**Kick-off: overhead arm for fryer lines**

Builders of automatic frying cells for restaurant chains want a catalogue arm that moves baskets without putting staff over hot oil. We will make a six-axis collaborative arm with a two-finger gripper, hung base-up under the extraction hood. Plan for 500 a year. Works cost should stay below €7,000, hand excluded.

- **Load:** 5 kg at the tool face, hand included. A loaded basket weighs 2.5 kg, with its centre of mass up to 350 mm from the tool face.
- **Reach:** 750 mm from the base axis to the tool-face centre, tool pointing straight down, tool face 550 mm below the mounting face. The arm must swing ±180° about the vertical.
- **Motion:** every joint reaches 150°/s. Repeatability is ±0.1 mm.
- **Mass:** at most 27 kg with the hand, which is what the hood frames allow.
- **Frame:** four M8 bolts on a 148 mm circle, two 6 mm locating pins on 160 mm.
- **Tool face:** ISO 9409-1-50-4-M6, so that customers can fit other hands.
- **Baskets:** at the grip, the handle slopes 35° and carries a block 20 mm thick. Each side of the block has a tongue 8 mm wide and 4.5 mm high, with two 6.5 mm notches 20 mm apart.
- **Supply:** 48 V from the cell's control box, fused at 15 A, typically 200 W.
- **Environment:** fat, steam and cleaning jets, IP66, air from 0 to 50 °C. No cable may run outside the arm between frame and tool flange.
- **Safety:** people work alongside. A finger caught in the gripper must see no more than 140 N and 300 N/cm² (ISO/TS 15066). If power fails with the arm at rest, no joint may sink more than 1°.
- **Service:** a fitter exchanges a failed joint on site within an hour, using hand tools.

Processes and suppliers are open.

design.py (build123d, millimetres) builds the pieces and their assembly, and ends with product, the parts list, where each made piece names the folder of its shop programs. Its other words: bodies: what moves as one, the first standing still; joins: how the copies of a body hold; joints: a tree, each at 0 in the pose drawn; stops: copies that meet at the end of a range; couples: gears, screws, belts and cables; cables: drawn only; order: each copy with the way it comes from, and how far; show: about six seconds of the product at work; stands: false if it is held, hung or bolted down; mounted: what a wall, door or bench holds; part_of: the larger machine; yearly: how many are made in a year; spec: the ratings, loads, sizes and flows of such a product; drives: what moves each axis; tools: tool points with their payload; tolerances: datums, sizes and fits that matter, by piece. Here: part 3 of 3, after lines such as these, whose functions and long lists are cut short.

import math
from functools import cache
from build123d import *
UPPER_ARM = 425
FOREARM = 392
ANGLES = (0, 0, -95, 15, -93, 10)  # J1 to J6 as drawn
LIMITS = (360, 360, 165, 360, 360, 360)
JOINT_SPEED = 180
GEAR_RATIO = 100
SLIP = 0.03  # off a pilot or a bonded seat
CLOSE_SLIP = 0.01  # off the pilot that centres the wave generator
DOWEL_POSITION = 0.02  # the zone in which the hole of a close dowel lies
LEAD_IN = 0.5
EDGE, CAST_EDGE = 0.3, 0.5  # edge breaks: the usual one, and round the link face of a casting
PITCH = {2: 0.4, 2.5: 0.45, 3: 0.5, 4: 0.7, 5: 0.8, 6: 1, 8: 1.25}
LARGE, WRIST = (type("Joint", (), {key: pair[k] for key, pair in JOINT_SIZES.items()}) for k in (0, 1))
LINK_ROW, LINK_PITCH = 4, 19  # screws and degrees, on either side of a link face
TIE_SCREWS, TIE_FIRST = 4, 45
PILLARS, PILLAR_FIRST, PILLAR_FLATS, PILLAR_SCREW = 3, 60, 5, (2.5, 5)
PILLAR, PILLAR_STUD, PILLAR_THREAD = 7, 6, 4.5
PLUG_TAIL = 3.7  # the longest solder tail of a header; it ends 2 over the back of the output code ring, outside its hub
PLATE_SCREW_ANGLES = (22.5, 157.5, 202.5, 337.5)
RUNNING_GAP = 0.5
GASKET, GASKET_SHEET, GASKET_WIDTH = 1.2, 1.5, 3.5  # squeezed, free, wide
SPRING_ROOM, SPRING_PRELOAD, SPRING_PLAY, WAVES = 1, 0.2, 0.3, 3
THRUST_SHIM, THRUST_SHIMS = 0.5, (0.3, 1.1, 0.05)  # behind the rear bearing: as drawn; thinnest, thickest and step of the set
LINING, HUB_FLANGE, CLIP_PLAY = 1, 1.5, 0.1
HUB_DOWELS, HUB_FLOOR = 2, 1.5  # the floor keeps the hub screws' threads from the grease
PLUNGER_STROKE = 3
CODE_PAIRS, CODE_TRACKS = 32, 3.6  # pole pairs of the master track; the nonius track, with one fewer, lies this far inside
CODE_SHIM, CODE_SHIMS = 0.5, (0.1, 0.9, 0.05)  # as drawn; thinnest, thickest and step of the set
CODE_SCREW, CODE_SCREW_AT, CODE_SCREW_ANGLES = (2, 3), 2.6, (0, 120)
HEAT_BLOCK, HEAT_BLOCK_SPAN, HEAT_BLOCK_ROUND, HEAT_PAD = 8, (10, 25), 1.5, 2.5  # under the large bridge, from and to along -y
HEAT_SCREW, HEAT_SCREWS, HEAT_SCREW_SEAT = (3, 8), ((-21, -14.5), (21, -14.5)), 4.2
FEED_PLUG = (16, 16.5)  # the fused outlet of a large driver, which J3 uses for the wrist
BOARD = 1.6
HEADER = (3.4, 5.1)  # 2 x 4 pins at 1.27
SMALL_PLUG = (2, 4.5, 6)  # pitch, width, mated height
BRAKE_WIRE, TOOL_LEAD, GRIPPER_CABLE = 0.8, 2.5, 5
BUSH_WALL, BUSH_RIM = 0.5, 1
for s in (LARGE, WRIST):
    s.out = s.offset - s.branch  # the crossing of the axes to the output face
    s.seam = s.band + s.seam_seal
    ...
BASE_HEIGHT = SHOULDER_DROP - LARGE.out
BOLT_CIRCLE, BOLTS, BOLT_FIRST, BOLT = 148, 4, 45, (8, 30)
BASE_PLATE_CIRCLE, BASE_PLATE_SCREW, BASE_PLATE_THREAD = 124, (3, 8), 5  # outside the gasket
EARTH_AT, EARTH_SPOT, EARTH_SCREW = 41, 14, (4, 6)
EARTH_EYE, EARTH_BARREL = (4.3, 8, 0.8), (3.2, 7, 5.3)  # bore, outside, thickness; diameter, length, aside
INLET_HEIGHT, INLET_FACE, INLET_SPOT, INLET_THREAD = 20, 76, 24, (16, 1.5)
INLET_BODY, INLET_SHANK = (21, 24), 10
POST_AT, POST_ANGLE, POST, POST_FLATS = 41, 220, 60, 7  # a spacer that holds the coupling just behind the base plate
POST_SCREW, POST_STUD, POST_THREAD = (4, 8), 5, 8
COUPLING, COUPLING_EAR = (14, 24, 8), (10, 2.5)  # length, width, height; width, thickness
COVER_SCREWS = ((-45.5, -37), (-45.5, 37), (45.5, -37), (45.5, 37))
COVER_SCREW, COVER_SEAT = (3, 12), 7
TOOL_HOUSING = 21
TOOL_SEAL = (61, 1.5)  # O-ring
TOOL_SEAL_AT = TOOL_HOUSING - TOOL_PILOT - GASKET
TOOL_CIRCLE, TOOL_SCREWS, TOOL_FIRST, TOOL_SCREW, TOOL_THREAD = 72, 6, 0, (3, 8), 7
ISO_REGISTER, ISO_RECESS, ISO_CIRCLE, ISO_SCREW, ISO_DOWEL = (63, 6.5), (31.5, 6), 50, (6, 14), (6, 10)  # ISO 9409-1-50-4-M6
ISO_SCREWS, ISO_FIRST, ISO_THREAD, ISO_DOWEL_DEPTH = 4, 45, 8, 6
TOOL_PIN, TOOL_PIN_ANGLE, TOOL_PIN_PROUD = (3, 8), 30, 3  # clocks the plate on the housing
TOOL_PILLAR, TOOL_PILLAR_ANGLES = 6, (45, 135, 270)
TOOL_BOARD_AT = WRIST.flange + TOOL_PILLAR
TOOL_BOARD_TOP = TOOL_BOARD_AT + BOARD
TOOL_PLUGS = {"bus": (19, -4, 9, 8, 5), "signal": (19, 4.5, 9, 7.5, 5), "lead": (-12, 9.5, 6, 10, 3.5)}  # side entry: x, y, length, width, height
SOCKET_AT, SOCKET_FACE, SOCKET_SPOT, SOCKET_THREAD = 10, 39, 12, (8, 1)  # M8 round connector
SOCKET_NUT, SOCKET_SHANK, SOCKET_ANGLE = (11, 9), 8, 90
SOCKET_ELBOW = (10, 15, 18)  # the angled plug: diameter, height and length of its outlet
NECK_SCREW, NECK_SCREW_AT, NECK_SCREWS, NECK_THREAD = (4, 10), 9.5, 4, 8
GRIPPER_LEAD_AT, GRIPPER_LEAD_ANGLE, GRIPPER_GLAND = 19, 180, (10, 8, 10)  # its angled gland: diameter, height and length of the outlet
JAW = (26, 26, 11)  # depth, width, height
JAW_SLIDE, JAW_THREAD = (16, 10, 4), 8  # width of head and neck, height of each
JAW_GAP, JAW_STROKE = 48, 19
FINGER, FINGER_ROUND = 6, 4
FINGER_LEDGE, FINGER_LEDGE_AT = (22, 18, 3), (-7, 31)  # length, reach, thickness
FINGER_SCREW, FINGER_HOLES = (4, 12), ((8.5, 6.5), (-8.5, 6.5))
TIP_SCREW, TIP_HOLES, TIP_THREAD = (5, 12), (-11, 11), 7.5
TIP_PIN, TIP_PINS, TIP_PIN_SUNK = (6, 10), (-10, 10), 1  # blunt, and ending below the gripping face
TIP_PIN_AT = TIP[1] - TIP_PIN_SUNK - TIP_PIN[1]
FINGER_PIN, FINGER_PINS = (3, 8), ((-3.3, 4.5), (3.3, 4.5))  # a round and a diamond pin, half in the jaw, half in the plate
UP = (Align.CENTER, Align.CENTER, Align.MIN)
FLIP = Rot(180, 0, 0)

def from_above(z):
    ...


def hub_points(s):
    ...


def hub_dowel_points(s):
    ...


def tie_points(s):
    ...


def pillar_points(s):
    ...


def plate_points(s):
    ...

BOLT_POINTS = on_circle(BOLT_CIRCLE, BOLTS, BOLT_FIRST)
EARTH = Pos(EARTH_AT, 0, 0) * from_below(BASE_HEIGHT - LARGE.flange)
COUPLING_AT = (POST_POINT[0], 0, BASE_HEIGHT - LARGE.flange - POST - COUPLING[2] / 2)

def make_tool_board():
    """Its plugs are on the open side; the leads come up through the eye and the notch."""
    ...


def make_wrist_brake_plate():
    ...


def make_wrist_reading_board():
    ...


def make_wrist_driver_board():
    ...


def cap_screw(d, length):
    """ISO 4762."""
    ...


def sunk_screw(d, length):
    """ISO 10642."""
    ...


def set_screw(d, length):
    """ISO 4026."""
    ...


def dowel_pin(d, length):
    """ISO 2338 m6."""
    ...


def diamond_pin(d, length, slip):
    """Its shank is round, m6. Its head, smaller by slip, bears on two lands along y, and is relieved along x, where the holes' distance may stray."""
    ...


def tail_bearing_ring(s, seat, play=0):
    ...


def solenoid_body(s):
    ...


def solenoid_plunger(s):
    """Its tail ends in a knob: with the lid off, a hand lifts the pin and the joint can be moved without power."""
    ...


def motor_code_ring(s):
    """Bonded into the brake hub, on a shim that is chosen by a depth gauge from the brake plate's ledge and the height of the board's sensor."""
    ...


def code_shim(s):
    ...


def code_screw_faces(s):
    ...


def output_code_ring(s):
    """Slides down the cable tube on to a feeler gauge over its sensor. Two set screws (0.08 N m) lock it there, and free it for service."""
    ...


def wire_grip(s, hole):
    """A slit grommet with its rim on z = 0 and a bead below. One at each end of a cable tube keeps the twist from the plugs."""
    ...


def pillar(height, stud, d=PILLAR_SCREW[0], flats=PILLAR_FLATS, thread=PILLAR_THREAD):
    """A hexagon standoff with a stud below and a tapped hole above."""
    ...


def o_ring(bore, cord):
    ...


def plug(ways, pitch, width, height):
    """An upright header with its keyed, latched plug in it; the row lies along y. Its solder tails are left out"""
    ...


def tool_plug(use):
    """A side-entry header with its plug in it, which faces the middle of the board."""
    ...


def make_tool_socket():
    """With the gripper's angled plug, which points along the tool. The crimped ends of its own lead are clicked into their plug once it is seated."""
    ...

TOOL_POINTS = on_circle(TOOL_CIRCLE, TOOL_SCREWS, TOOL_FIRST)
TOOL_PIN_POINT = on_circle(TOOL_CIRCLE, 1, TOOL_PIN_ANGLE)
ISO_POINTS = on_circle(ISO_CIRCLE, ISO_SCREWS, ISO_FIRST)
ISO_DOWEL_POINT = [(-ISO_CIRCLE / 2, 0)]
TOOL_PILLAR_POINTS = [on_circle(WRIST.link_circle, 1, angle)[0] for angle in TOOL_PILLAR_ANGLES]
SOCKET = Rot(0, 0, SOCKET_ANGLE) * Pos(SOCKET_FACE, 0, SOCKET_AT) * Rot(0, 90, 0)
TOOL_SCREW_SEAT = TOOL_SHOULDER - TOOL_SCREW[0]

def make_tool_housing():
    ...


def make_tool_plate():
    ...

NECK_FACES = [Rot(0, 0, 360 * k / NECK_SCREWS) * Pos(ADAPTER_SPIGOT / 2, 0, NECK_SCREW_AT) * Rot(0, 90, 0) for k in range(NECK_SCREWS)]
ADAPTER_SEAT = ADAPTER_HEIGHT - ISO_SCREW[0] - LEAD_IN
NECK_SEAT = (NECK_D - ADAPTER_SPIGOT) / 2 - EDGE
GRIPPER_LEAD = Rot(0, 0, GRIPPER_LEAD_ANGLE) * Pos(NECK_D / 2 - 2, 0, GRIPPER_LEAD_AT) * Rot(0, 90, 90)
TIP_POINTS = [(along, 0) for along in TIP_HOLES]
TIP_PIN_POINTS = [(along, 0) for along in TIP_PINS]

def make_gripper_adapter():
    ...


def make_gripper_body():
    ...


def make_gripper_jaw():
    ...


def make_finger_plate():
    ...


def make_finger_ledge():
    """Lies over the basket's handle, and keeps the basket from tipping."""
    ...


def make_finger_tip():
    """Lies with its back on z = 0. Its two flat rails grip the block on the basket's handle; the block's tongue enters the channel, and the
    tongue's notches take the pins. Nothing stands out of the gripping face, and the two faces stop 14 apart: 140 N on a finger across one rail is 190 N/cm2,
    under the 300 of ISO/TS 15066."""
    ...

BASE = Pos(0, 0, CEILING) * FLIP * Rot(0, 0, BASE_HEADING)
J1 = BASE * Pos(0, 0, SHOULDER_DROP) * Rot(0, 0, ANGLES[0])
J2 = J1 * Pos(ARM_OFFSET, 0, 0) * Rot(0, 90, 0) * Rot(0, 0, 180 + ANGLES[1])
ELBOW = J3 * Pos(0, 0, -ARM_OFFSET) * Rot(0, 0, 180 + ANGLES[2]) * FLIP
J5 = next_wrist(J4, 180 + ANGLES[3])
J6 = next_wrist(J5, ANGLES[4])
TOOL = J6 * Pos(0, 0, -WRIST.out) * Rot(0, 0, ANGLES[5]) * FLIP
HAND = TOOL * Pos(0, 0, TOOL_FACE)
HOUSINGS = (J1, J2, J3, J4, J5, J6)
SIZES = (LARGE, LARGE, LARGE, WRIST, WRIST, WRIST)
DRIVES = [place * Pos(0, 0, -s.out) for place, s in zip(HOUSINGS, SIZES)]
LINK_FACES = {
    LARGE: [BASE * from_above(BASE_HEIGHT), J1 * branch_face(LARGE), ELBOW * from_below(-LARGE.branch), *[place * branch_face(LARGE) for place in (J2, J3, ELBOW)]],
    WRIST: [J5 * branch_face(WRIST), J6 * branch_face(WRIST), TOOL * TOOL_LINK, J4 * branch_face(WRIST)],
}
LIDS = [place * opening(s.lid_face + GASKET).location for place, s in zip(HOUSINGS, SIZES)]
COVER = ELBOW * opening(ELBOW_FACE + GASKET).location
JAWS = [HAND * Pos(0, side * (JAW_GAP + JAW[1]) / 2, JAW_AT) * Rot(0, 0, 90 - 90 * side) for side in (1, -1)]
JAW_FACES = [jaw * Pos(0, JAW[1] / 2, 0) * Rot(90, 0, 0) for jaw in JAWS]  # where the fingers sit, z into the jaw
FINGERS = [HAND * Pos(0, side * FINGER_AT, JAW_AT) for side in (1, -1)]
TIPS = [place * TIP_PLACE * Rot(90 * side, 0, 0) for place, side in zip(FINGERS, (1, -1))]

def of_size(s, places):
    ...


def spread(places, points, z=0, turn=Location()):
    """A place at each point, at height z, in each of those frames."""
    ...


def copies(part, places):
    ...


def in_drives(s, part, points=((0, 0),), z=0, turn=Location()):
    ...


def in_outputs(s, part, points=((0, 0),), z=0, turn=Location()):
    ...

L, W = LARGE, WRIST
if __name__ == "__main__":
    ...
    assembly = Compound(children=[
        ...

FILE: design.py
        *in_outputs(W, tail_bearing_ring(W, W.tail_bearing[0]), z=W.tail_at),  # Wrist tail bearing inner ring
        *in_drives(W, code_shim(W)),  # Wrist code shim
        *in_drives(W, motor_code_ring(W)),  # Wrist motor code ring
        *in_drives(W, output_code_ring(W)),  # Wrist output code ring
        *copies(set_screw(*CODE_SCREW), [drive * face for drive in of_size(W, DRIVES) for face in code_screw_faces(W)]),  # Wrist code screw
        *in_drives(W, make_wrist_brake_plate()),  # Wrist brake plate
        *in_drives(W, cap_screw(*W.plate_screw), plate_points(W), W.plate_seat),  # Wrist plate screw
        *in_drives(W, solenoid_body(W), [W.solenoid_at]),  # Wrist brake solenoid
        *in_drives(W, solenoid_plunger(W), [W.solenoid_at]),  # Wrist brake plunger
        *in_drives(W, make_wrist_reading_board(), z=W.reader_at),  # Wrist reading board
        *in_drives(W, Box(*HEADER, PILLAR, align=UP), [W.header], W.reader_top),  # Wrist stacking header
        *in_drives(W, pillar(PILLAR, PILLAR_STUD), pillar_points(W), W.reader_top),  # Wrist pillar
        *in_drives(W, make_wrist_driver_board(), z=W.driver_at),  # Wrist driver board
        *in_drives(W, plug(2, *W.plug), [(x, W.power_row) for x in W.bus_plugs], W.driver_top),  # Wrist bus plug
        *in_drives(W, plug(3, *SMALL_PLUG), [(x, W.signal_row) for x in W.bus_plugs], W.driver_top),  # Wrist signal plug
        *in_drives(W, plug(3, *W.plug), [(0, -W.motor_plug)], W.driver_top, Rot(0, 0, -90)),  # Wrist motor plug
        *in_drives(W, plug(2, *SMALL_PLUG), [W.brake_plug], W.driver_top),  # Wrist brake plug
        *in_drives(W, cap_screw(*PILLAR_SCREW), pillar_points(W), W.driver_top),  # Wrist board screw
        *in_drives(W, wire_grip(W, W.board_eye), z=W.driver_top),  # Wrist board grommet
        TOOL * make_tool_housing(),  # Tool housing-1
        *copies(pillar(TOOL_PILLAR, W.flange - RUNNING_GAP), spread([TOOL], TOOL_PILLAR_POINTS, W.flange)),  # Tool pillar
        TOOL * from_above(TOOL_BOARD_AT) * make_tool_board(),  # Tool board-1
        TOOL * tool_plug("bus"),  # Tool bus plug-1
        TOOL * tool_plug("signal"),  # Tool signal plug-1
        TOOL * tool_plug("lead"),  # Tool lead plug-1
        *copies(cap_screw(*PILLAR_SCREW), spread([TOOL], TOOL_PILLAR_POINTS, TOOL_BOARD_AT + BOARD)),  # Tool board screw
        TOOL * SOCKET * make_tool_socket(),  # Tool socket-1
        TOOL * from_above(TOOL_SEAL_AT + GASKET / 2) * o_ring(*TOOL_SEAL),  # Tool seal-1
        *copies(dowel_pin(*TOOL_PIN), spread([TOOL], TOOL_PIN_POINT, TOOL_HOUSING + TOOL_PIN_PROUD - TOOL_PIN[1])),  # Tool plate dowel
        TOOL * make_tool_plate(),  # Tool plate-1
        *copies(cap_screw(*TOOL_SCREW), spread([TOOL], TOOL_POINTS, TOOL_SCREW_SEAT)),  # Tool plate screw
        *copies(dowel_pin(*ISO_DOWEL), spread([HAND], ISO_DOWEL_POINT, -ISO_DOWEL_DEPTH)),  # Tool dowel
        HAND * make_gripper_adapter(),  # Gripper adapter-1
        *copies(cap_screw(*ISO_SCREW), spread([HAND], ISO_POINTS, ADAPTER_SEAT)),  # Adapter screw
        HAND * make_gripper_body(),  # Gripper body-1
        *copies(sunk_screw(*NECK_SCREW), [HAND * face * from_above(NECK_SEAT) for face in NECK_FACES]),  # Neck screw
        *copies(make_gripper_jaw(), JAWS),  # Gripper jaw
        *copies(make_finger_plate(), [place * Pos(0, y, 0) * Rot(90, 0, 0) for place, y in zip(FINGERS, (FINGER, 0))]),  # Finger plate
        *copies(make_finger_ledge(), [place * Pos(FINGER_LEDGE_AT[0], 0, FINGER_LEDGE_AT[1]) * Rot(0, 0, turn) for place, turn in zip(FINGERS, (0, 180))]),  # Finger ledge
        *copies(cap_screw(*FINGER_SCREW), [jaw * Pos(x, JAW[1] / 2 + FINGER, z) * Rot(-90, 0, 0) for jaw in JAWS for x, z in FINGER_HOLES]),  # Finger screw
        *copies(dowel_pin(*FINGER_PIN), spread(JAW_FACES, FINGER_PINS[:1], -FINGER_PIN[1] / 2)),  # Finger dowel
        *copies(diamond_pin(*FINGER_PIN, CLOSE_SLIP), spread(JAW_FACES, FINGER_PINS[1:], -FINGER_PIN[1] / 2)),  # Finger diamond pin
        *copies(make_finger_tip(), TIPS),  # Finger tip
        *copies(cap_screw(*TIP_SCREW), spread(TIPS, TIP_POINTS, -FINGER, FLIP)),  # Tip screw
        *copies(dowel_pin(*TIP_PIN), spread(TIPS, TIP_PIN_POINTS, TIP_PIN_AT)),  # Tip pin
    ])


# ================================================================ pieces
WHITE, LID_WHITE = "#e9ebee paint", "#e9ebee plastic"
CAST, BAR, STEEL, STAINLESS = "aluminium A356", "aluminium 6061-T6", "alloy steel 42CrMo4", "stainless steel 304"
SPONGE = "foam"  # closed-cell silicone sponge, food grade


def point(place, x=0, y=0, z=0):
    return [round(v, 3) for v in (place * Pos(x, y, z)).position]


def way(place, x=0, y=0, z=0):
    return [round(v, 6) for v in (place * Pos(x, y, z)).position - place.position]


def made(name, material, finish):
    return {name: {"folder": name.lower().replace(" ", "_"), "material": material, "finish": finish}}

def bought(what, finish, material, grams, **more):
    return {"bought": what, "finish": finish, "material": material, "grams": grams, **more}


def screw(size, finish="blackened steel", standard="ISO4762"):
    """Black ones are 12.9, stainless ones A4; each has a locking patch on its thread. Link screws are tightened to 9 N m (8 kN), on the wrist to 3 N m."""
    return {"bought": "{} M{}x{}".format(standard, *size), "finish": finish}


def threads(male, d, points, start, end, pitch=None):
    return [{"male": male, "d": d, "pitch": pitch or PITCH[d], "from": [x, y, start], "to": [x, y, end]} for x, y in points]


def standoff(height, stud, d=PILLAR_SCREW[0], thread=PILLAR_THREAD, grams=1):
    ends = threads(True, d, [(0, 0)], 0, -stud) + threads(False, d, [(0, 0)], height, height - thread)
    return bought(f"hexagon spacer, male-female, M{d} x {height}, stud {stud:g}", "zinc steel", "steel", grams, threads=ends)


def diamond(d, length, slip, finish, material, grams):
    return bought(f"diamond locating dowel pin {d} m6 x {length}, head {d - slip:g}, hardened and ground", finish, material, grams)


def static_seal(size):
    return {"bought": "ORING {}x{}".format(*size), "material": "rubber FKM"}


def header(ways, pitch, amps, grams, kind="header"):
    return bought(f"{ways}-way {kind} with keyed plug, pitch {pitch}, {amps} A, tails {PLUG_TAIL} long at most", "white plastic", "PA6", grams)


def grommet(hole):
    return bought(f"slit silicone cable grommet for a hole of {hole:g}", "black rubber", "silicone", round(0.003 * hole**2, 1))


def joint_pieces(s):
    pick = lambda large, wrist: large if s is LARGE else wrist
    gear = f"strain wave reducer size {s.gear_size}, {GEAR_RATIO}:1, hollow, with sealed crossed roller output bearing"
    motor = f"frameless brushless motor {s.stator[1]} x {s.stator[2]}, 48 V, 3000 rpm, " + pick("1.75 N m at 12 A, 2.6 N m peak", "0.3 N m at 2.5 A, 0.75 N m peak")
    solenoid = f"spring-return pull solenoid {s.solenoid[0]} x {s.solenoid[1]}, 48 V {pick(2, 1.5)} W, with hardened locking pin {s.plunger} and release knob"
    bearing = {"bought": pick("BEARING 6805", "BEARING 6803")}
    tail = "thin ball bearing {}, {} x {} x {}".format(pick(6704, 6701), *s.tail_bearing)
    code_ring = f"magnetic nonius encoder ring on a steel hub, {CODE_PAIRS}/{CODE_PAIRS - 1} pole pairs, poles {s.code_pole} wide"
    pieces = {
        "lid screw": screw(s.lid_screw, "stainless steel", pick("ISO4762", "ISO7380")),
        "tube grommet": grommet(s.sleeve_bore),
        "board grommet": grommet(s.board_eye),
        "lead bush": bought(f"slit nylon cable bush for a hole of {s.lead_hole[0]}", "black plastic", "PA6", pick(0.2, 0.1)),
        "cable bush": bought(f"flared nylon cable sleeve {s.tube[0]} x {BUSH_WALL}", "white plastic", "PA6", pick(3.3, 1.4)),
        **{f"{use} screw": screw(getattr(s, f"{use}_screw")) for use in ("link", "mount", "hub", "tie", "plate")},
        "board screw": screw(PILLAR_SCREW),
        **{f"{end} lining": bought(f"dry friction lining {s.barrel[0]} x {s.lining} x {LINING}", "brown plastic", "phenolic laminate", pick(1, 0.5)) for end in ("front", "rear")},
        "brake spring": bought("nested wave spring for a shaft of {}, {} turns of {} waves, {} thick, {} fitted, {} free, {} N as fitted".format(s.barrel[0], s.brake_turns, WAVES, *s.brake_spring),
                               "blackened steel", "spring steel", pick(4, 0.9), flexible=True),
        "brake clip": bought(f"retaining ring (circlip) without ears, for the DIN 471 groove of a shaft of {s.barrel[0]}", "blackened steel", "spring steel", pick(4.8, 1.7), flexible=True),
        **{name: {"bought": "ISO2338 {}x{}".format(*s.dowel)} for name in ("dowel", "mount dowel")},
        "hub dowel": diamond(*s.hub_dowel, SLIP, "steel", "bearing steel 100Cr6", pick(2.2, 1.3)),
        "hub seal": static_seal(s.hub_seal),
        "carrier seal": static_seal(s.carrier_seal),
        "output bearing outer ring": bought(gear, "steel", "steel", pick(425, 150)),
        "output bearing inner ring": bought(gear, "steel", "steel", pick(375, 115), threads=threads(False, s.hub_screw[0], hub_points(s), s.output, s.output + s.hub_thread)),
        "circular spline": bought(gear, "blackened steel", "steel", pick(535, 140), threads=threads(False, s.tie_screw[0], tie_points(s), s.gear_end, s.gear_end - s.gear_face - 3)),
        "flexspline": bought(gear, "steel", "steel", pick(75, 30)),
        "wave generator": bought(gear, "steel", "steel", pick(165, 50)),
        "stator": bought(motor, "copper", "copper", pick(540, 115)),
        "rotor": bought(motor, "nickel", "steel", pick(270, 30)),
        **{f"{use} seal": bought("shaft seal {} x {} x {} FKM".format(*getattr(s, f"{use}_seal")), "brown rubber", "rubber FKM", pick(2, 1)) for use in ("shaft", "tube")},
        **{f"{end} bearing {race} ring": bearing for end in ("front", "rear") for race in ("outer", "inner")},
        "tail bearing outer ring": bought(tail, "steel", "steel", pick(4, 2)),
        "tail bearing inner ring": bought(tail, "steel", "steel", pick(2, 1)),
        "thrust shim": bought("shim ring {:g} x {:g}, from a set of {} to {} in steps of {}".format(*s.thrust_shim, *THRUST_SHIMS), "steel", "steel", pick(1.4, 0.7)),
        "wave spring": bought("wave washer for a bore of {}, {} thick, {} free, {} N as fitted".format(s.spring_pocket, *s.spring), "blackened steel", "spring steel", pick(0.9, 0.3), flexible=True),
        "motor code ring": bought(f"{code_ring}, spigot {s.tail_bearing[1]}", "dark grey plastic", "steel", pick(8, 6)),
        "code shim": bought("shim ring {} x {}, from a set of {} to {} in steps of {}".format(s.tail_bearing[1], s.code_shim, *CODE_SHIMS), "steel", "steel", pick(2, 0.9)),
        "output code ring": bought(f"{code_ring}, bore {s.tail_bearing[0]}, tapped for two set screws", "dark grey plastic", "steel", pick(13, 10), threads=[
            {"male": False, "d": CODE_SCREW[0], "pitch": PITCH[CODE_SCREW[0]], "from": point(face), "to": point(face, z=-CODE_SCREW[1])} for face in code_screw_faces(s)]),
        "code screw": screw(CODE_SCREW, "stainless steel", "ISO4026"),
        "pillar": standoff(PILLAR, PILLAR_STUD, grams=1.4),
        "brake solenoid": bought(solenoid, "zinc steel", "steel", pick(18, 7), threads=threads(True, s.solenoid_thread[0], [(0, 0)], s.plate_end, s.plate_at, s.solenoid_thread[1])),
        "brake plunger": bought(solenoid, "steel", "steel", pick(3, 1.5)),
        "stacking header": bought(f"board-to-board connector 2 x 4, pitch 1.27, {PILLAR} high", "black plastic", "PA6", 0.4),  # its socket half is soldered to the driver board
        "bus plug": header(2, s.plug[0], s.plug_amps, pick(2, 1)),
        "signal plug": header(3, SMALL_PLUG[0], 2, 0.4),
        "motor plug": header(3, s.plug[0], s.plug_amps, pick(3, 1.2), "side-entry header"),
        "brake plug": header(2, SMALL_PLUG[0], 2, 0.3),
    }
    return {
        **made(f"{s.name} housing", CAST, WHITE),
        **made(f"{s.name} lid", "PC-ABS", LID_WHITE),
        **made(f"{s.name} lid gasket", SPONGE, pick("light grey rubber", "black rubber")),
        **made(f"{s.name} seam band", BAR, "#8f9398 aluminium"),
        **made(f"{s.name} seam seal", "rubber FKM", "black rubber"),
        **made(f"{s.name} output flange", "aluminium 7075-T6", "aluminium"),
        **made(f"{s.name} cable tube", STAINLESS, "stainless steel"),
        **made(f"{s.name} motor carrier", BAR, "aluminium"),
        **made(f"{s.name} rotor shaft", STEEL, "nickel"),
        **made(f"{s.name} clamp ring", "free-cutting steel 11SMnPb30", "nickel"),
        **made(f"{s.name} end plate", BAR, "aluminium"),
        **made(f"{s.name} brake hub", STEEL, "nickel"),
        **made(f"{s.name} preload ring", STEEL, "nickel"),
        **made(f"{s.name} toothed ring", STEEL, "nickel"),
        **made(f"{s.name} brake plate", BAR, "aluminium"),
        **made(f"{s.name} reading board", "FR4", "green plastic"),
        **made(f"{s.name} driver board", "FR4", "green plastic"),
        **{f"{s.name} {name}": piece for name, piece in pieces.items()},
    }


GRIPPER = "electric servo gripper, parallel jaws, 24 V 2 A, 140 N, stroke 38, IP67"
PIECES = {
    **made("Base", CAST, WHITE),
    **made("Base gasket", "silicone", "black rubber"),
    **made("Base plate", "aluminium 5052-H32", "aluminium"),
    **made("Upper tube", CAST, WHITE),
    **made("Forearm tube", CAST, WHITE),
    **made("Elbow piece", CAST, WHITE),
    **made("Elbow gasket", SPONGE, "light grey rubber"),
    **made("Elbow cover", "PC-ABS", LID_WHITE),
    **joint_pieces(LARGE),
    **made("Large heat block", BAR, "aluminium"),
    "Large block screw": screw(HEAT_SCREW),
    "Large thermal pad": bought(f"self-adhesive insulating thermal gap pad, {HEAT_PAD} thick, 3 W/mK", "light grey rubber", "silicone", 3),
    "Large feed plug": header(2, WRIST.plug[0], WRIST.plug_amps, 1),
    **joint_pieces(WRIST),
    **made("Tool housing", BAR, "aluminium"),
    **made("Tool plate", BAR, "aluminium"),
    **made("Tool board", "FR4", "green plastic"),
    **made("Gripper adapter", BAR, "aluminium"),
    **made("Finger plate", STAINLESS, "stainless steel"),
    **made("Finger ledge", STAINLESS, "stainless steel"),
    **made("Finger tip", STAINLESS, "stainless steel"),
    "Base plate screw": screw(BASE_PLATE_SCREW, "stainless steel"),
    "Ceiling bolt": {**screw(BOLT, "stainless steel"), "hosted": True},
    "Ceiling washer": {"bought": f"ISO7089 M{BOLT[0]}", "finish": "stainless steel"},
    "Base socket": bought("round hybrid connector with its plug, M16 panel thread, O-ring and pigtails, 2 x 20 A, earth and 4 signal poles, IP67", "nickel", "brass", 45, threads=threads(True, INLET_THREAD[0], [(0, 0)], 0, -INLET_SHANK, INLET_THREAD[1])),
    "Base coupling": bought(f"wire-to-wire connector with mounting ear and two keyed plugs, 2 x {LARGE.plug_amps} A and 3 signal poles", "white plastic", "PA6", 6),
    "Coupling post": standoff(POST, POST_STUD, POST_SCREW[0], POST_THREAD, 20),
    "Coupling screw": screw(POST_SCREW),
    "Earth lug": bought(f"toothed ring terminal M{EARTH_SCREW[0]}, angled, for 1.5 mm2", "nickel", "copper", 0.8),
    "Earth screw": screw(EARTH_SCREW, "stainless steel"),
    "Cover screw": screw(COVER_SCREW, "stainless steel"),
    "Tool pillar": standoff(TOOL_PILLAR, WRIST.flange - RUNNING_GAP),
    "Tool bus plug": header(2, WRIST.plug[0], WRIST.plug_amps, 1, "side-entry header"),
    "Tool signal plug": header(3, SMALL_PLUG[0], 2, 0.4, "side-entry header"),
    "Tool lead plug": header(4, SMALL_PLUG[0], 2, 0.5, "side-entry header"),
    "Tool plate dowel": {"bought": "ISO2338 {}x{}".format(*TOOL_PIN)},
    "Tool board screw": screw(PILLAR_SCREW),
    "Tool socket": bought("round connector M8 with O-ring, positionable key and its angled plug, 24 V 2 A, IP67", "black plastic", "brass", 10, threads=threads(True, SOCKET_THREAD[0], [(0, 0)], 0, -SOCKET_SHANK, SOCKET_THREAD[1])),
    "Tool seal": static_seal(TOOL_SEAL),
    "Tool plate screw": screw(TOOL_SCREW, "stainless steel"),
    "Tool dowel": {"bought": "ISO2338 {}x{}".format(*ISO_DOWEL)},
    "Adapter screw": screw(ISO_SCREW, "stainless steel"),
    "Gripper body": bought(GRIPPER, "#26282b plastic", "aluminium", 1020),
    "Gripper jaw": bought(GRIPPER, "#26282b paint", "aluminium", 40, threads=[
        {"male": False, "d": FINGER_SCREW[0], "pitch": PITCH[FINGER_SCREW[0]], "from": [x, JAW[1] / 2, z], "to": [x, JAW[1] / 2 - JAW_THREAD, z]} for x, z in FINGER_HOLES]),
    "Neck screw": screw(NECK_SCREW, "stainless steel", "ISO10642"),
    "Finger screw": screw(FINGER_SCREW, "stainless steel"),
    "Tip screw": screw(TIP_SCREW, "stainless steel"),
    "Finger dowel": {"bought": "ISO2338 {}x{}".format(*FINGER_PIN), "finish": "stainless steel"},
    "Finger diamond pin": diamond(*FINGER_PIN, CLOSE_SLIP, "stainless steel", "stainless steel 420", 0.4),
    "Tip pin": bought("dowel pin with flat, chamfered ends, {} m6 x {}, hardened and ground".format(*TIP_PIN), "stainless steel", "stainless steel 420", 2.2),
}

# ================================================================ bodies, joins and joints
AXES = ("J1", "J2", "J3", "J4", "J5", "J6")
LINKS = ("base", "shoulder", "upper arm", "forearm", "wrist 1", "wrist 2", "tool")
CARRIES_DRIVE = ("shoulder", "upper arm", "upper arm", "forearm", "wrist 1", "wrist 2")
CARRIES_OUTPUT = ("base", "shoulder", "forearm", "wrist 1", "wrist 2", "tool")
TUBE_FACES = ((LARGE, 3, "upper arm", "Upper tube-1"), (LARGE, 4, "upper arm", "Upper tube-1"), (LARGE, 5, "forearm", "Forearm tube-1"), (WRIST, 3, "forearm", "Forearm tube-1"))
SIDES = ("Left", "Right")
TOOL_HEADERS = [f"Tool {use} plug-1" for use in TOOL_PLUGS]
HEADERS = {LARGE: ("bus plug", "signal plug", "motor plug", "brake plug", "feed plug"), WRIST: ("bus plug", "signal plug", "motor plug", "brake plug")}


def numbered(piece, count=1, batch=0):
    return [f"{piece}-{batch * count + k + 1}" for k in range(count)]


def in_set(s, batch, *pieces):
    """The copies of those pieces that belong to one joint or link face of that size."""
    counts = {"lid screw": len(s.lid_screws), "link screw": 2 * LINK_ROW, "mount screw": s.mount_screws, "hub screw": s.hub_screws, "tie screw": TIE_SCREWS,
              "plate screw": len(PLATE_SCREW_ANGLES), "block screw": len(HEAT_SCREWS), "pillar": PILLARS, "board screw": PILLARS,
              "bus plug": len(s.bus_plugs), "signal plug": len(s.bus_plugs), "hub dowel": HUB_DOWELS, "code screw": len(CODE_SCREW_ANGLES)}
    return [name for piece in pieces for name in numbered(f"{s.name} {piece}", counts.get(piece, 1), batch)]


def of_joint(k, *pieces):
    return in_set(SIZES[k], k % 3, *pieces)


def finger_pins(k):
    return [f"Finger dowel-{k + 1}", f"Finger diamond pin-{k + 1}"]


BODIES = {link: [] for link in LINKS}
BODIES["base"] += ["Base-1", "Base gasket-1", "Base plate-1", "Base socket-1", "Coupling post-1", "Base coupling-1", "Coupling screw-1", "Earth lug-1", "Earth screw-1",
                   *numbered("Base plate screw", BOLTS), *numbered("Ceiling washer", BOLTS), *numbered("Ceiling bolt", BOLTS)]
BODIES["upper arm"] += ["Upper tube-1"]
BODIES["forearm"] += ["Elbow piece-1", "Elbow gasket-1", "Elbow cover-1", "Forearm tube-1", *numbered("Cover screw", len(COVER_SCREWS))]
BODIES["tool"] += ["Tool housing-1", "Tool board-1", *TOOL_HEADERS, "Tool socket-1", "Tool seal-1", "Tool plate dowel-1", "Tool plate-1", "Tool dowel-1", "Gripper adapter-1", "Gripper body-1",
                   *numbered("Tool pillar", PILLARS), *numbered("Tool board screw", PILLARS), *numbered("Tool plate screw", TOOL_SCREWS),
                   *numbered("Adapter screw", ISO_SCREWS), *numbered("Neck screw", NECK_SCREWS)]
JOINS = [*[[name, "Tool board-1", "solder"] for name in TOOL_HEADERS], ["Tool plate dowel-1", "Tool housing-1", "press"], ["Tool dowel-1", "Tool plate-1", "press"]]
JOINTS, INNER_JOINTS, COUPLES, STOPS, MOTORS = [], [], [], [], []

for s, face, link, tube in TUBE_FACES:
    BODIES[link] += in_set(s, face, "seam band", "seam seal", "link screw", "dowel")
    JOINS.append([*in_set(s, face, "dowel"), tube, "press"])

SPIGOTS = [(s, k % 3, *of_joint(k, "housing")) for k, s in enumerate(SIZES)] + [(s, face, tube) for s, face, _, tube in TUBE_FACES]
for s, face, spigot in SPIGOTS:
    JOINS += [[*in_set(s, face, "seam seal"), spigot, "press"], [*in_set(s, face, "seam band", "seam seal"), "press"]]

for k, (axis, s, place) in enumerate(zip(AXES, SIZES, HOUSINGS)):
    host, rotor_body, ring_body, pin_body = CARRIES_DRIVE[k], f"{axis} rotor", f"{axis} slip clutch", f"{axis} brake pin"
    BODIES[host] += of_joint(k, "housing", "lid", "lid gasket", "lid screw", "seam band", "seam seal", "output bearing outer ring", "circular spline", "mount screw", "mount dowel",
                             "motor carrier", "carrier seal", "shaft seal", "front bearing outer ring", "stator", "rear bearing outer ring", "thrust shim", "wave spring", "end plate", "lead bush", "tie screw",
                             "brake plate", "plate screw", "brake solenoid", "reading board", "stacking header", "pillar", "driver board", *HEADERS[s], "board screw", "board grommet")
    if s is LARGE:
        BODIES[host] += of_joint(k, "heat block", "block screw", "thermal pad")
        JOINS.append([*of_joint(k, "thermal pad", "heat block"), "glue"])
    BODIES[CARRIES_OUTPUT[k]] += of_joint(k, "output bearing inner ring", "flexspline", "output flange", "hub screw", "hub dowel", "hub seal", "cable tube", "cable bush", "tail bearing inner ring",
                                          "output code ring", "code screw", "link screw", "dowel", "tube grommet")
    BODIES[rotor_body] = of_joint(k, "rotor shaft", "wave generator", "front bearing inner ring", "rotor", "clamp ring", "rear bearing inner ring", "brake hub",
                                  "preload ring", "front lining", "rear lining", "brake spring", "brake clip", "tail bearing outer ring", "code shim", "motor code ring", "tube seal")
    BODIES[ring_body] = of_joint(k, "toothed ring")
    BODIES[pin_body] = of_joint(k, "brake plunger")
    JOINS += [[*of_joint(k, piece, seat), how] for seat, how, pieces in (
        ("output flange", "glue", ["cable tube"]),
        ("output flange", "press", ["dowel"]),
        ("housing", "press", ["mount dowel"]),
        ("cable tube", "glue", ["cable bush"]),
        ("cable bush", "press", ["tube grommet"]),
        ("driver board", "snap", ["board grommet"]),
        ("end plate", "glue", ["lead bush"]),
        ("motor carrier", "press", ["shaft seal", "front bearing outer ring"]),
        ("motor carrier", "glue", ["stator"]),
        ("wave generator", "press", ["tube seal"]),
        ("brake hub", "snap", ["brake clip"]),
        ("rotor shaft", "press", ["wave generator", "front bearing inner ring", "rear bearing inner ring", "brake hub"]),
        ("rotor shaft", "glue", ["rotor"]),
        ("brake hub", "press", ["tail bearing outer ring"]),
        ("brake hub", "glue", ["motor code ring"]),
        ("reading board", "solder", ["stacking header"]),
    ) for piece in pieces]
    JOINS += [[name, *of_joint(k, "driver board"), "solder"] for name in of_joint(k, *HEADERS[s])]
    JOINS += [[name, *of_joint(k, "output flange"), "press"] for name in of_joint(k, "hub dowel")]
    hinge = {"type": "hinge", "at": point(place), "axis": way(place, z=1)}
    JOINTS.append({"name": axis, "on": LINKS[k], "moves": LINKS[k + 1], **hinge, "range": [-LIMITS[k] - ANGLES[k], LIMITS[k] - ANGLES[k]]})
    # The brake is drawn lifted by its coil, as it is while the arm has power.
    # Without power the solenoid's spring drives the pin between the teeth, and the rotor then stops within a sixth of a turn
    solenoid = of_joint(k, "brake plunger", "brake solenoid")
    INNER_JOINTS += [{"name": rotor_body, "on": host, "moves": rotor_body, **hinge},
                     {"name": ring_body, "on": rotor_body, "moves": ring_body, **hinge, "holds_by": of_joint(k, "front lining", "toothed ring")},
                     {"name": pin_body, "type": "slide", "on": host, "moves": pin_body, "at": point(DRIVES[k], *s.solenoid_at, s.plate_at), "axis": way(place, z=-1),
                      "range": [0, PLUNGER_STROKE], "holds_by": solenoid}]
    STOPS += [{"joint": pin_body, "at": end, "between": solenoid} for end in (0, PLUNGER_STROKE)]
    COUPLES.append({"follows": rotor_body, "drive": axis, "ratio": -GEAR_RATIO if host == LINKS[k] else GEAR_RATIO, "between": of_joint(k, "wave generator", "flexspline"), "unit": True})
    MOTORS.append({"joint": axis, "by": of_joint(k, "stator", "rotor"), "rated": s.rated, "peak": s.peak, "speed": JOINT_SPEED, "brake": True})

for k, side in enumerate(SIDES):
    jaw = f"{side.lower()} jaw"
    BODIES[jaw] = [f"Gripper jaw-{k + 1}", f"Finger plate-{k + 1}", f"Finger ledge-{k + 1}", f"Finger tip-{k + 1}",
                   *numbered("Finger screw", 2, k), *finger_pins(k), *numbered("Tip screw", 2, k), *numbered("Tip pin", 2, k)]
    JOINS += [[pin, f"Finger tip-{k + 1}", "press"] for pin in numbered("Tip pin", 2, k)] + [[f"Finger ledge-{k + 1}", f"Finger plate-{k + 1}", "weld"]]
    JOINS += [[pin, f"Finger plate-{k + 1}", "press"] for pin in finger_pins(k)]
    JOINTS.append({"name": jaw, "type": "slide", "on": "tool", "moves": jaw, "at": point(JAWS[k]), "axis": way(JAWS[k], y=-1), "range": [0, JAW_STROKE]})
    STOPS += [{"joint": jaw, "at": end, "between": [f"Gripper jaw-{k + 1}", "Gripper body-1"]} for end in (0, JAW_STROKE)]
    # The gripper has one motor, which moves both jaws together; it is listed once for each
    MOTORS.append({"joint": jaw, "by": ["Gripper body-1", f"Gripper jaw-{k + 1}"], "rated": 140, "peak": 140, "speed": 100, "brake": True})


# ================================================================ order of assembly
def put(names, place=None, travel=30, **toward):
    """A step: those copies come in along an axis of that frame."""
    return {"put": names, "from": way(place, **toward), "travel": travel} if place else {"put": names}


def group(name, *steps):
    return {"group": name, "steps": list(steps)}


def cartridge_steps(k):
    """One drive, built on the bench: all that is pressed goes on the rotor shaft while both its ends can be held."""
    s, axis = SIZES[k], AXES[k]
    first = lambda *pieces: put(of_joint(k, *pieces))
    rear = lambda *pieces: put(of_joint(k, *pieces), DRIVES[k], s.out, z=1)
    front = lambda *pieces: put(of_joint(k, *pieces), DRIVES[k], s.offset, z=-1)
    cooling = [rear("heat block"), rear("block screw"), rear("thermal pad")] if s is LARGE else []
    locking = [put([name], DRIVES[k] * face, CODE_SCREW[1] + 2, z=1) for name, face in zip(of_joint(k, "code screw"), code_screw_faces(s))]
    return [
        group(f"{axis} rotor set", first("rotor shaft"), rear("rotor"), rear("clamp ring"), rear("rear bearing outer ring", "rear bearing inner ring")),
        group(f"{axis} output", first("output flange"), front("dowel"), rear("hub dowel"), rear("hub seal"), rear("cable tube")),
        group(f"{axis} brake", first("brake hub"), rear("tail bearing outer ring", "tail bearing inner ring"),
              *map(front, ("rear lining", "toothed ring", "front lining", "preload ring", "brake spring", "brake clip"))),
        group(f"{axis} reader", first("reading board"), rear("stacking header")),
        group(f"{axis} driver", first("driver board"), rear(*HEADERS[s])),
        group(f"{axis} motor", first("motor carrier"), rear("front bearing outer ring", "front bearing inner ring"), rear("stator"), put([f"@{axis} rotor set"], DRIVES[k], s.out, z=1)),
        group(f"{axis} drive",
              # Spring and shim lie in the end plate's bore, and the motor is lowered on to them, so that the spring is not caught on the shoulder.
              first("end plate"), front("wave spring"), front("thrust shim"), put([f"@{axis} motor"], DRIVES[k], z=-1),
              rear("lead bush"), put([f"@{axis} brake"], DRIVES[k], z=1), front("shaft seal"), front("wave generator"), front("tube seal"),
              front("carrier seal"), front("output bearing outer ring", "output bearing inner ring", "circular spline", "flexspline"), rear("tie screw"),
              # The tube slides into the tail bearing while its glue is wet, so that it sets in line with it.
              put([f"@{axis} output"], DRIVES[k], s.offset, z=-1), front("hub screw"), front("cable bush"),
              rear("brake plate"), rear("plate screw"), rear("code shim"), rear("motor code ring"), rear("brake solenoid", "brake plunger"), *cooling,
              put([f"@{axis} reader"], DRIVES[k], z=1), rear("pillar"), rear("output code ring"), *locking,
              put([f"@{axis} driver"], DRIVES[k], z=1), rear("board screw"), rear("board grommet"), front("tube grommet")),
    ]


def link_steps(s, face, piece, side=-1):
    """The seal goes on the spigot and the band over it, the next piece goes against it, and its screws are driven from inside."""
    place = LINK_FACES[s][face]
    return [*rings_on(s, face), put([piece], place, z=side), put(in_set(s, face, "link screw"), place, s.link_screw[1] + 2, z=-1)]


def rings_on(s, face):
    pieces = ("seam seal", "seam band") if face < 3 else ("dowel", "seam seal", "seam band")
    return [put(in_set(s, face, piece), LINK_FACES[s][face], z=-1) for piece in pieces]


def drive_in(k):
    return [put(of_joint(k, "mount dowel"), DRIVES[k], z=-1), put([f"@{AXES[k]} drive"], DRIVES[k], SIZES[k].offset, z=-1), put(of_joint(k, "mount screw"), DRIVES[k], z=-1)]


def finger_steps(k):
    return group(f"{SIDES[k]} finger set", put([f"Finger plate-{k + 1}"]), put([f"Finger ledge-{k + 1}"], TIPS[k], z=1), put([f"Finger tip-{k + 1}"], TIPS[k], z=1),
                 put(numbered("Tip screw", 2, k), TIPS[k], z=-1), put(numbered("Tip pin", 2, k), TIPS[k], z=1), put(finger_pins(k), TIPS[k], z=1))


# A finished, tested harness section is threaded through each drive on the bench, one plug after the other (12.5 across corners in a bore
# of 16; wrist 7.5 in 9), and its slack is set before the slit grommets go in. It stays with its drive; cables have no step
# In service, a driver board or a solenoid is changed under the lid; for all else a joint comes out whole on its two rings of link screws.
# On the bench, the output code ring, reading board and brake plate come off on their screws; the flange then draws the cable tube out with it,
# a puller takes off the brake hub, and the tie screws free the reducer. J1 is unplugged at the base coupling, which passes the base's pilot bore.
ORDER = [
    *[step for k in range(6) for step in cartridge_steps(k)],
    group("forearm tube set", put(["Forearm tube-1"]), *rings_on(LARGE, 5)),
    group("tool board set", put(["Tool board-1"]), put(TOOL_HEADERS, TOOL, z=1)),
    finger_steps(0), finger_steps(1),
    put(["Upper tube-1"]),
    *link_steps(LARGE, 3, "Large housing-2"), *drive_in(1),
    *link_steps(LARGE, 1, "Large housing-1"), *drive_in(0),
    *link_steps(LARGE, 0, "Base-1"),
    put(["Base socket-1"], BASE, x=1),
    *[put([f"{piece}-1"], BASE, BASE_HEIGHT, z=-1) for piece in ("Earth lug", "Earth screw", "Coupling post", "Base coupling", "Coupling screw", "Base gasket", "Base plate")],
    put(numbered("Base plate screw", BOLTS), BASE, BASE_HEIGHT, z=-1),
    *link_steps(LARGE, 4, "Large housing-3"), *drive_in(2),
    *link_steps(LARGE, 2, "Elbow piece-1"),
    put(["@forearm tube set"], ELBOW, x=1), put(in_set(LARGE, 5, "link screw"), ELBOW, LARGE.link_screw[1] + 2, x=-1),
    *link_steps(WRIST, 3, "Wrist housing-1"), *drive_in(3),
    *link_steps(WRIST, 0, "Wrist housing-2"), *drive_in(4),
    *link_steps(WRIST, 1, "Wrist housing-3"), *drive_in(5),
    *link_steps(WRIST, 2, "Tool housing-1"),
    put(["Tool socket-1"], TOOL * SOCKET, z=1),
    *[put(names, TOOL, z=1) for names in (numbered("Tool pillar", PILLARS), ["@tool board set"], numbered("Tool board screw", PILLARS), ["Tool seal-1"], ["Tool plate dowel-1"], ["Tool plate-1"], numbered("Tool plate screw", TOOL_SCREWS))],
    *[put(of_joint(k, piece), LIDS[k], SIZES[k].branch, z=1) for k in range(6) for piece in ("lid gasket", "lid", "lid screw")],
    *[put(names, COVER, z=1) for names in (["Elbow gasket-1"], ["Elbow cover-1"], numbered("Cover screw", len(COVER_SCREWS)))],
    *[{"put": [name], "path": [way(BASE, z=BOLT[1] + 2), way(BASE, 2 * x, 2 * y)]} for piece in ("Ceiling washer", "Ceiling bolt") for name, (x, y) in zip(numbered(piece, BOLTS), BOLT_POINTS)],
    *[put(names, HAND, z=1) for names in (["Tool dowel-1"], ["Gripper adapter-1"], numbered("Adapter screw", ISO_SCREWS), ["Gripper body-1", *numbered("Gripper jaw", 2)])],
    *[put([name], HAND * face, z=1) for name, face in zip(numbered("Neck screw", NECK_SCREWS), NECK_FACES)],
    *[put(names, JAWS[k], y=1) for k, side in enumerate(SIDES) for names in ([f"@{side} finger set"], numbered("Finger screw", 2, k))],
]


# ================================================================ cables
def track(body, place, *stops):
    """Points of a cable on one body, from stops ((x, y, z), heading) in a frame."""
    return [[body, point(place, *at), way(place, *heading)] for at, heading in stops]


def back(points):
    return [[body, at, [-v for v in heading]] for body, at, heading in reversed(points)]


def arch(start, end, z, radius):
    """Stops that rise at one (x, y), bend over and come down at another."""
    span = Vector(end) - Vector(start)
    across = span.normalized()
    tops = [Vector(start) + across * radius, Vector(end) - across * radius] if span.length > 2 * radius + 1 else [Vector(start) + span / 2]
    return [((*start, z), (0, 0, 1)), *[((top.X, top.Y, z + radius), tuple(across)) for top in tops], ((*end, z), (0, 0, -1))]


def terminal(s, column, lane, feed=False):
    """Where a bus wire leaves its plug, (x, y) and z. Lanes -1.5 and -0.5 are power and return, 0.5 is the CAN pair and 1.5 the brake rail."""
    if lane > 0:
        return (s.bus_plugs[column], s.signal_row + 1.5 * (lane - 1) * SMALL_PLUG[0]), s.driver_top + SMALL_PLUG[2]
    (x, y), (pitch, _, height) = (FEED_PLUG, WRIST.plug) if feed else ((s.bus_plugs[column], s.power_row), s.plug)
    return (x, y + (lane + 1) * pitch), s.driver_top + height


def through_tube(k, lane, beyond):
    """From an inner plug, over the board, and twisting down the cable tube into the frame of the link beyond."""
    # Between its two grommets a wire has 5 mm of slack for a full turn either way; it is drawn taut
    s, drive = SIZES[k], DRIVES[k]
    (start, top), inside = terminal(s, 0, lane, feed=AXES[k] == "J3"), lane * s.tube[0] / 5
    across = (drive.inverse() * beyond).y_axis.direction
    twist = math.degrees(math.atan2(-across.X, across.Y))
    points = track(CARRIES_DRIVE[k], drive, *arch(start, (0, inside), top, s.bus_plugs[0] / 2))
    for step in range(5):
        body = CARRIES_DRIVE[k] if step < 4 else CARRIES_OUTPUT[k]
        points += track(body, drive * Rot(0, 0, twist * step / 4), ((0, inside, s.tube_end * (1 - step / 4)), (0, 0, -1)))
    return points


def through_branch(k, lane):
    """From an outer plug, over the board's edge, down beside the motor and out of the branch."""
    s, bend = SIZES[k], 3.3 * SIZES[k].bus_wire
    (start, top), inside, x = terminal(s, 1, lane), lane * s.tube[0] / 5, s.bus_plugs[1] + 2 * bend
    return track(CARRIES_DRIVE[k], DRIVES[k], *arch(start, (x, start[1]), top, bend),
                 ((x, inside, s.out + bend), (0, 0, -1)), ((x + bend, inside, s.out), (1, 0, 0)))


def into_tool(lane):
    """Up through the tool board's eye, and over into a plug."""
    x, y, length, _, height = TOOL_PLUGS["signal" if lane > 0 else "bus"]
    inside, z, bend = lane * WRIST.tube[0] / 5, TOOL_BOARD_TOP + height / 2, 3.3 * WRIST.bus_wire
    pin = y + (lane - math.copysign(1, lane)) * WRIST.plug[0]
    return track("tool", TOOL, ((0, inside, z - bend), (0, 0, 1)), ((bend, inside, z), (1, 0, 0)), ((x - length / 2, pin, z), (1, 0, 0)))


def tool_lead():
    """From its plug in a quarter turn to the socket; the bend gives the slack to draw the plug."""
    x, y, length, _, height = TOOL_PLUGS["lead"]
    mouth, z = x + length / 2, TOOL_BOARD_TOP + height / 2
    return track("tool", TOOL, ((mouth, y, z), (1, 0, 0)), ((0, y - mouth, z), (0, 1, 0)), ((0, SOCKET_FACE - SOCKET_SHANK, SOCKET_AT), (0, 1, 0)))


def gripper_lead():
    """From the angled plug along the tool, and close round the gripper's neck into its gland. Plug and lead stay within 60 of the J6 axis, 10 clear of J4."""
    (_, height, length), (_, rise, reach) = SOCKET_ELBOW, GRIPPER_GLAND
    halfway = HAND * Rot(0, 0, (SOCKET_ANGLE - GRIPPER_LEAD_ANGLE) / 2) * GRIPPER_LEAD
    return (track("tool", TOOL * SOCKET, ((-length, 0, height), (-1, 0, 0))) + track("tool", halfway, ((0, 0, rise + GRIPPER_CABLE / 2), (1, 0, 0)))
            + track("tool", HAND * GRIPPER_LEAD, ((-reach, 0, rise), (1, 0, 0))))


def in_base(lane):
    """The socket's pigtail to its plug in the coupling, and J1's section from the coupling's back toward the cable tube."""
    # A pigtail has 40 mm of slack to be plugged in; it is drawn taut
    (x, _, z), ((_, pin), top), bend = COUPLING_AT, terminal(LARGE, 0, lane), 3.3 * LARGE.bus_wire
    front, rear, y = x + COUPLING[0] / 2 + top - LARGE.driver_top, x - COUPLING[0] / 2, lane * LARGE.tube[0] / 5
    pigtail = track("base", BASE, ((INLET_FACE - INLET_SHANK, y, INLET_HEIGHT), (-1, 0, 0)), ((EARTH_AT, y, INLET_HEIGHT), (-1, 0, 0)), ((front, pin, z), (-1, 0, 0)))
    return pigtail, track("base", BASE, ((rear, pin, z), (-1, 0, 0)), ((rear - bend, pin, z + bend), (0, 0, 1)))


def bus_sections(lane, large, wrist):
    """The pigtail and the seven sections of one bus wire, each with its diameter."""
    y, bend = lane * LARGE.tube[0] / 5, LARGE.outside / 3
    pigtail, inlet = in_base(lane)
    elbow = track("forearm", ELBOW, ((0, y, -bend), (0, 0, 1)), ((bend, y, 0), (1, 0, 0)))
    along = lambda body, place, length: [track(body, place * Rot(turn, 0, 0), ((length * share, y, 0), (1, 0, 0)))[0] for turn, share in ((0, 0.25), (90, 0.5), (180, 0.75))]
    return [
        (large, pigtail),
        (large, inlet + back(through_tube(0, lane, BASE))),
        (large, through_branch(0, lane) + back(through_tube(1, lane, J1))),
        (large, through_branch(1, lane) + along("upper arm", J2, UPPER_ARM) + back(through_branch(2, lane))),
        (wrist, through_tube(2, lane, ELBOW) + elbow + along("forearm", ELBOW, FOREARM) + back(through_branch(3, lane))),
        (wrist, through_tube(3, lane, J5) + back(through_branch(4, lane))),
        (wrist, through_tube(4, lane, J6) + back(through_branch(5, lane))),
        (wrist, through_tube(5, lane, TOOL) + into_tool(lane)),
    ]


def joint_leads(k):
    """The motor's three phases and the solenoid's two leads."""
    s, body, drive = SIZES[k], CARRIES_DRIVE[k], DRIVES[k]
    hole, outside, z, bend = s.lead_hole[1], s.board_flat + 2 * s.motor_wire, s.driver_top + s.plug[2] / 2, 3.3 * s.motor_wire
    leads = []
    for lane, colour in zip((-1, 0, 1), ("yellow", "blue", "white")):
        x, pin = lane * 1.2 * s.motor_wire, lane * s.plug[0]
        stops = [((x, -hole + 1, s.stack_end + s.coil[2] - LEAD_IN), (0, 0, 1)), ((x, -hole, s.motor_end), (0, -0.2, 1)), ((x, -outside, s.plate_at), (0, 0, 1)),
                 ((pin, -outside, z - bend), (0, 0, 1)), ((pin, bend - outside, z), (0, 1, 0)), ((pin, -s.motor_plug - s.plug[1] / 2, z), (0, 1, 0))]
        leads.append({"d": s.motor_wire, "finish": f"{colour} plastic", "through": track(body, drive, *stops)})
    for lane, colour in zip((-1, 1), ("red", "black")):
        start, end = (s.solenoid[0] / 2 - 1.5, s.solenoid_radius + lane), (s.brake_plug[0], s.brake_plug[1] + lane)
        foot, socket = s.plate_end + s.solenoid[1], s.driver_top + SMALL_PLUG[2]
        stops = [((*start, foot), (0, 0, 1)), *arch(start, end, max(foot, socket) + EDGE, 4 * BRAKE_WIRE), ((*end, socket), (0, 0, -1))]
        leads.append({"d": BRAKE_WIRE, "finish": f"{colour} plastic", "through": track(body, drive, *stops)})
    return leads


# Supply and stop circuit. The control box is left out; its cable ends at the base socket.
#   48 V, 14 A   control box, through its 15 A fuse and the two contactors of its two-channel emergency stop -> base socket -> base coupling ->
#                red and black bus wires (1.5 mm2 PTFE, 30 A plugs), driver to driver as far as J3. The box plans each move within 20 A at peak,
#                so the large joints do not have peak torque and full speed together.
#   48 V, 8 A    J3's driver, through its 10 A fuse and feed plug -> wrist drivers -> tool board (1 mm2 PTFE, 13 A plugs); 10 A at peak.
#   48 V, 0.25 A brake rail: control box, through a 1 A fuse and poles of its own in both contactors -> base socket -> base coupling ->
#                orange wire and signal plugs -> the six solenoids. It is joined to the motors' rail nowhere in the arm, so a turning motor cannot hold a pin up.
#   Stop         category 1: the drives brake, and after 0.4 s both contactors open, whatever the drives have done; every pin then falls in.
#                The box's shunt lies on the arm's side of the contactors and holds the rail under 54 V; each board has a suppressor for spikes.
#   Earth        base socket -> green and yellow wire -> earth screw on a bare spot of the base.
#   8 V, 0.3 A   step-down on each driver board, for its gate drivers and both regulators.
#   5 V, 0.12 A  regulator on each reading board, for its sensors.
#   3.3 V, 0.1 A regulator on each driver board, for its controller, oscillator and CAN transceiver.
#   24 V, 2 A    step-down on the tool board -> 2.5 A fuse -> tool lead -> tool socket -> gripper cable -> gripper, with its RS-485 pair.
#   Motors       three-phase bridge on the joint's driver board -> motor plug -> yellow, blue and white leads (18 A peak; wrist 6 A).
#   Brakes       low-side switch on the driver board, off while its controller is in reset -> brake plug -> the solenoid's red and black leads.
#   Encoders     a sensor on each side of the reading board reads its ring absolutely -> stacking header -> the driver's controller.
#                Which of its two turns a joint is on is stored in both driver and box; without power the brake keeps it there.
#   Commands     green CAN pair on the signal plugs, ended with 120 ohms on the tool board; a pair is drawn as one cable
EARTH_LANE, EARTH_BEND = 5, 10
CABLES = [
    *[{"d": d, "finish": f"{colour} plastic", "through": points}
      for lane, colour in ((-1.5, "red"), (-0.5, "black"), (0.5, "green")) for d, points in bus_sections(lane, LARGE.bus_wire, WRIST.bus_wire)],
    *[{"d": d, "finish": "orange plastic", "through": points} for d, points in bus_sections(1.5, BRAKE_WIRE, BRAKE_WIRE)],
    *[lead for k in range(6) for lead in joint_leads(k)],
    {"d": LARGE.bus_wire, "finish": "#9acd32 plastic",
     "through": track("base", BASE, *[((x, 0, INLET_HEIGHT + EARTH_LANE), (-1, 0, 0)) for x in (INLET_FACE - INLET_SHANK, EARTH_AT + EARTH_BEND)],
                      ((EARTH_AT, 0, INLET_HEIGHT + EARTH_LANE + EARTH_BEND), (0, 0, 1)))
     + track("base", BASE * EARTH, ((0, EARTH_BARREL[2], EARTH_BARREL[1]), (0, 0, -1)))},
    {"d": TOOL_LEAD, "finish": "grey plastic", "through": tool_lead()},
    {"d": GRIPPER_CABLE, "finish": "black rubber", "through": gripper_lead()},
]

GRIP, LET_GO = {"left jaw": JAW_STROKE, "right jaw": JAW_STROKE}, {"left jaw": 0, "right jaw": 0}

SHOW = [
    {"move": GRIP, "seconds": 0.5},
    {"move": {"J2": -35, "J3": 15, "J4": -20}, "seconds": 1},
    {"move": {"J3": 23, "J4": -4}, "seconds": 0.3},
    {"move": {"J3": 11, "J4": -30}, "seconds": 0.3},
    {"move": {"J3": 23, "J4": -4}, "seconds": 0.3},
    {"move": {"J1": 90, "J2": -50, "J3": 60, "J4": 0, "J5": 35, "J6": 80}, "seconds": 1.6},
    {"move": LET_GO, "seconds": 0.5},
    {"move": dict.fromkeys(AXES, 0), "seconds": 1.5},
]


# ================================================================ tolerances
def dowel_holes(points, z, *datums):
    """Reamed in one set-up whose zero is probed on the piece, and checked on the measuring machine. datums: on the seat, then on what centres the piece."""
    return {"general": "ISO 2768-mK", "datums": datums, "features": [{"at": [round(x, 3), round(y, 3), z], "position": DOWEL_POSITION} for x, y in points]}


TOLERANCES = {
    **{f"{s.name} output flange": dowel_holes(hub_dowel_points(s), s.output - 1, (s.link_circle / 2, 0, s.output), (s.hub_pilot[0] / 2, 0, s.output + 1)) for s in (LARGE, WRIST)},
    "Finger plate": dowel_holes(FINGER_PINS, FINGER / 2, (*FINGER_LEDGE_AT, 0), (*FINGER_PINS[0], FINGER / 2)),
}

product = {
    "name": "Ceiling-mounted six-axis kitchen cobot",
    "yearly": 500,
    "pieces": PIECES,
    "bodies": BODIES,
    "joins": JOINS,
    "joints": JOINTS + INNER_JOINTS,
    "stops": STOPS,
    "couples": COUPLES,
    "drives": MOTORS,
    "tools": [{"on": "Tool plate-1", "at": point(HAND), "payload_kg": 5}],
    "cables": CABLES,
    "tolerances": TOLERANCES,
    "order": ORDER,
    "show": SHOW,
    "stands": False,
    "mounted": ["Base-1", *numbered("Ceiling bolt", BOLTS)],
    "part_of": "frying cell, whose overhead frame takes the four bolts",
    "spec": {"grams": 24000, "volts": 48, "watts": 200, "ip": 66, "mates": [["Tool plate-1", f"PCD {ISO_CIRCLE}"], ["Base-1", f"PCD {BOLT_CIRCLE}"]]},
}
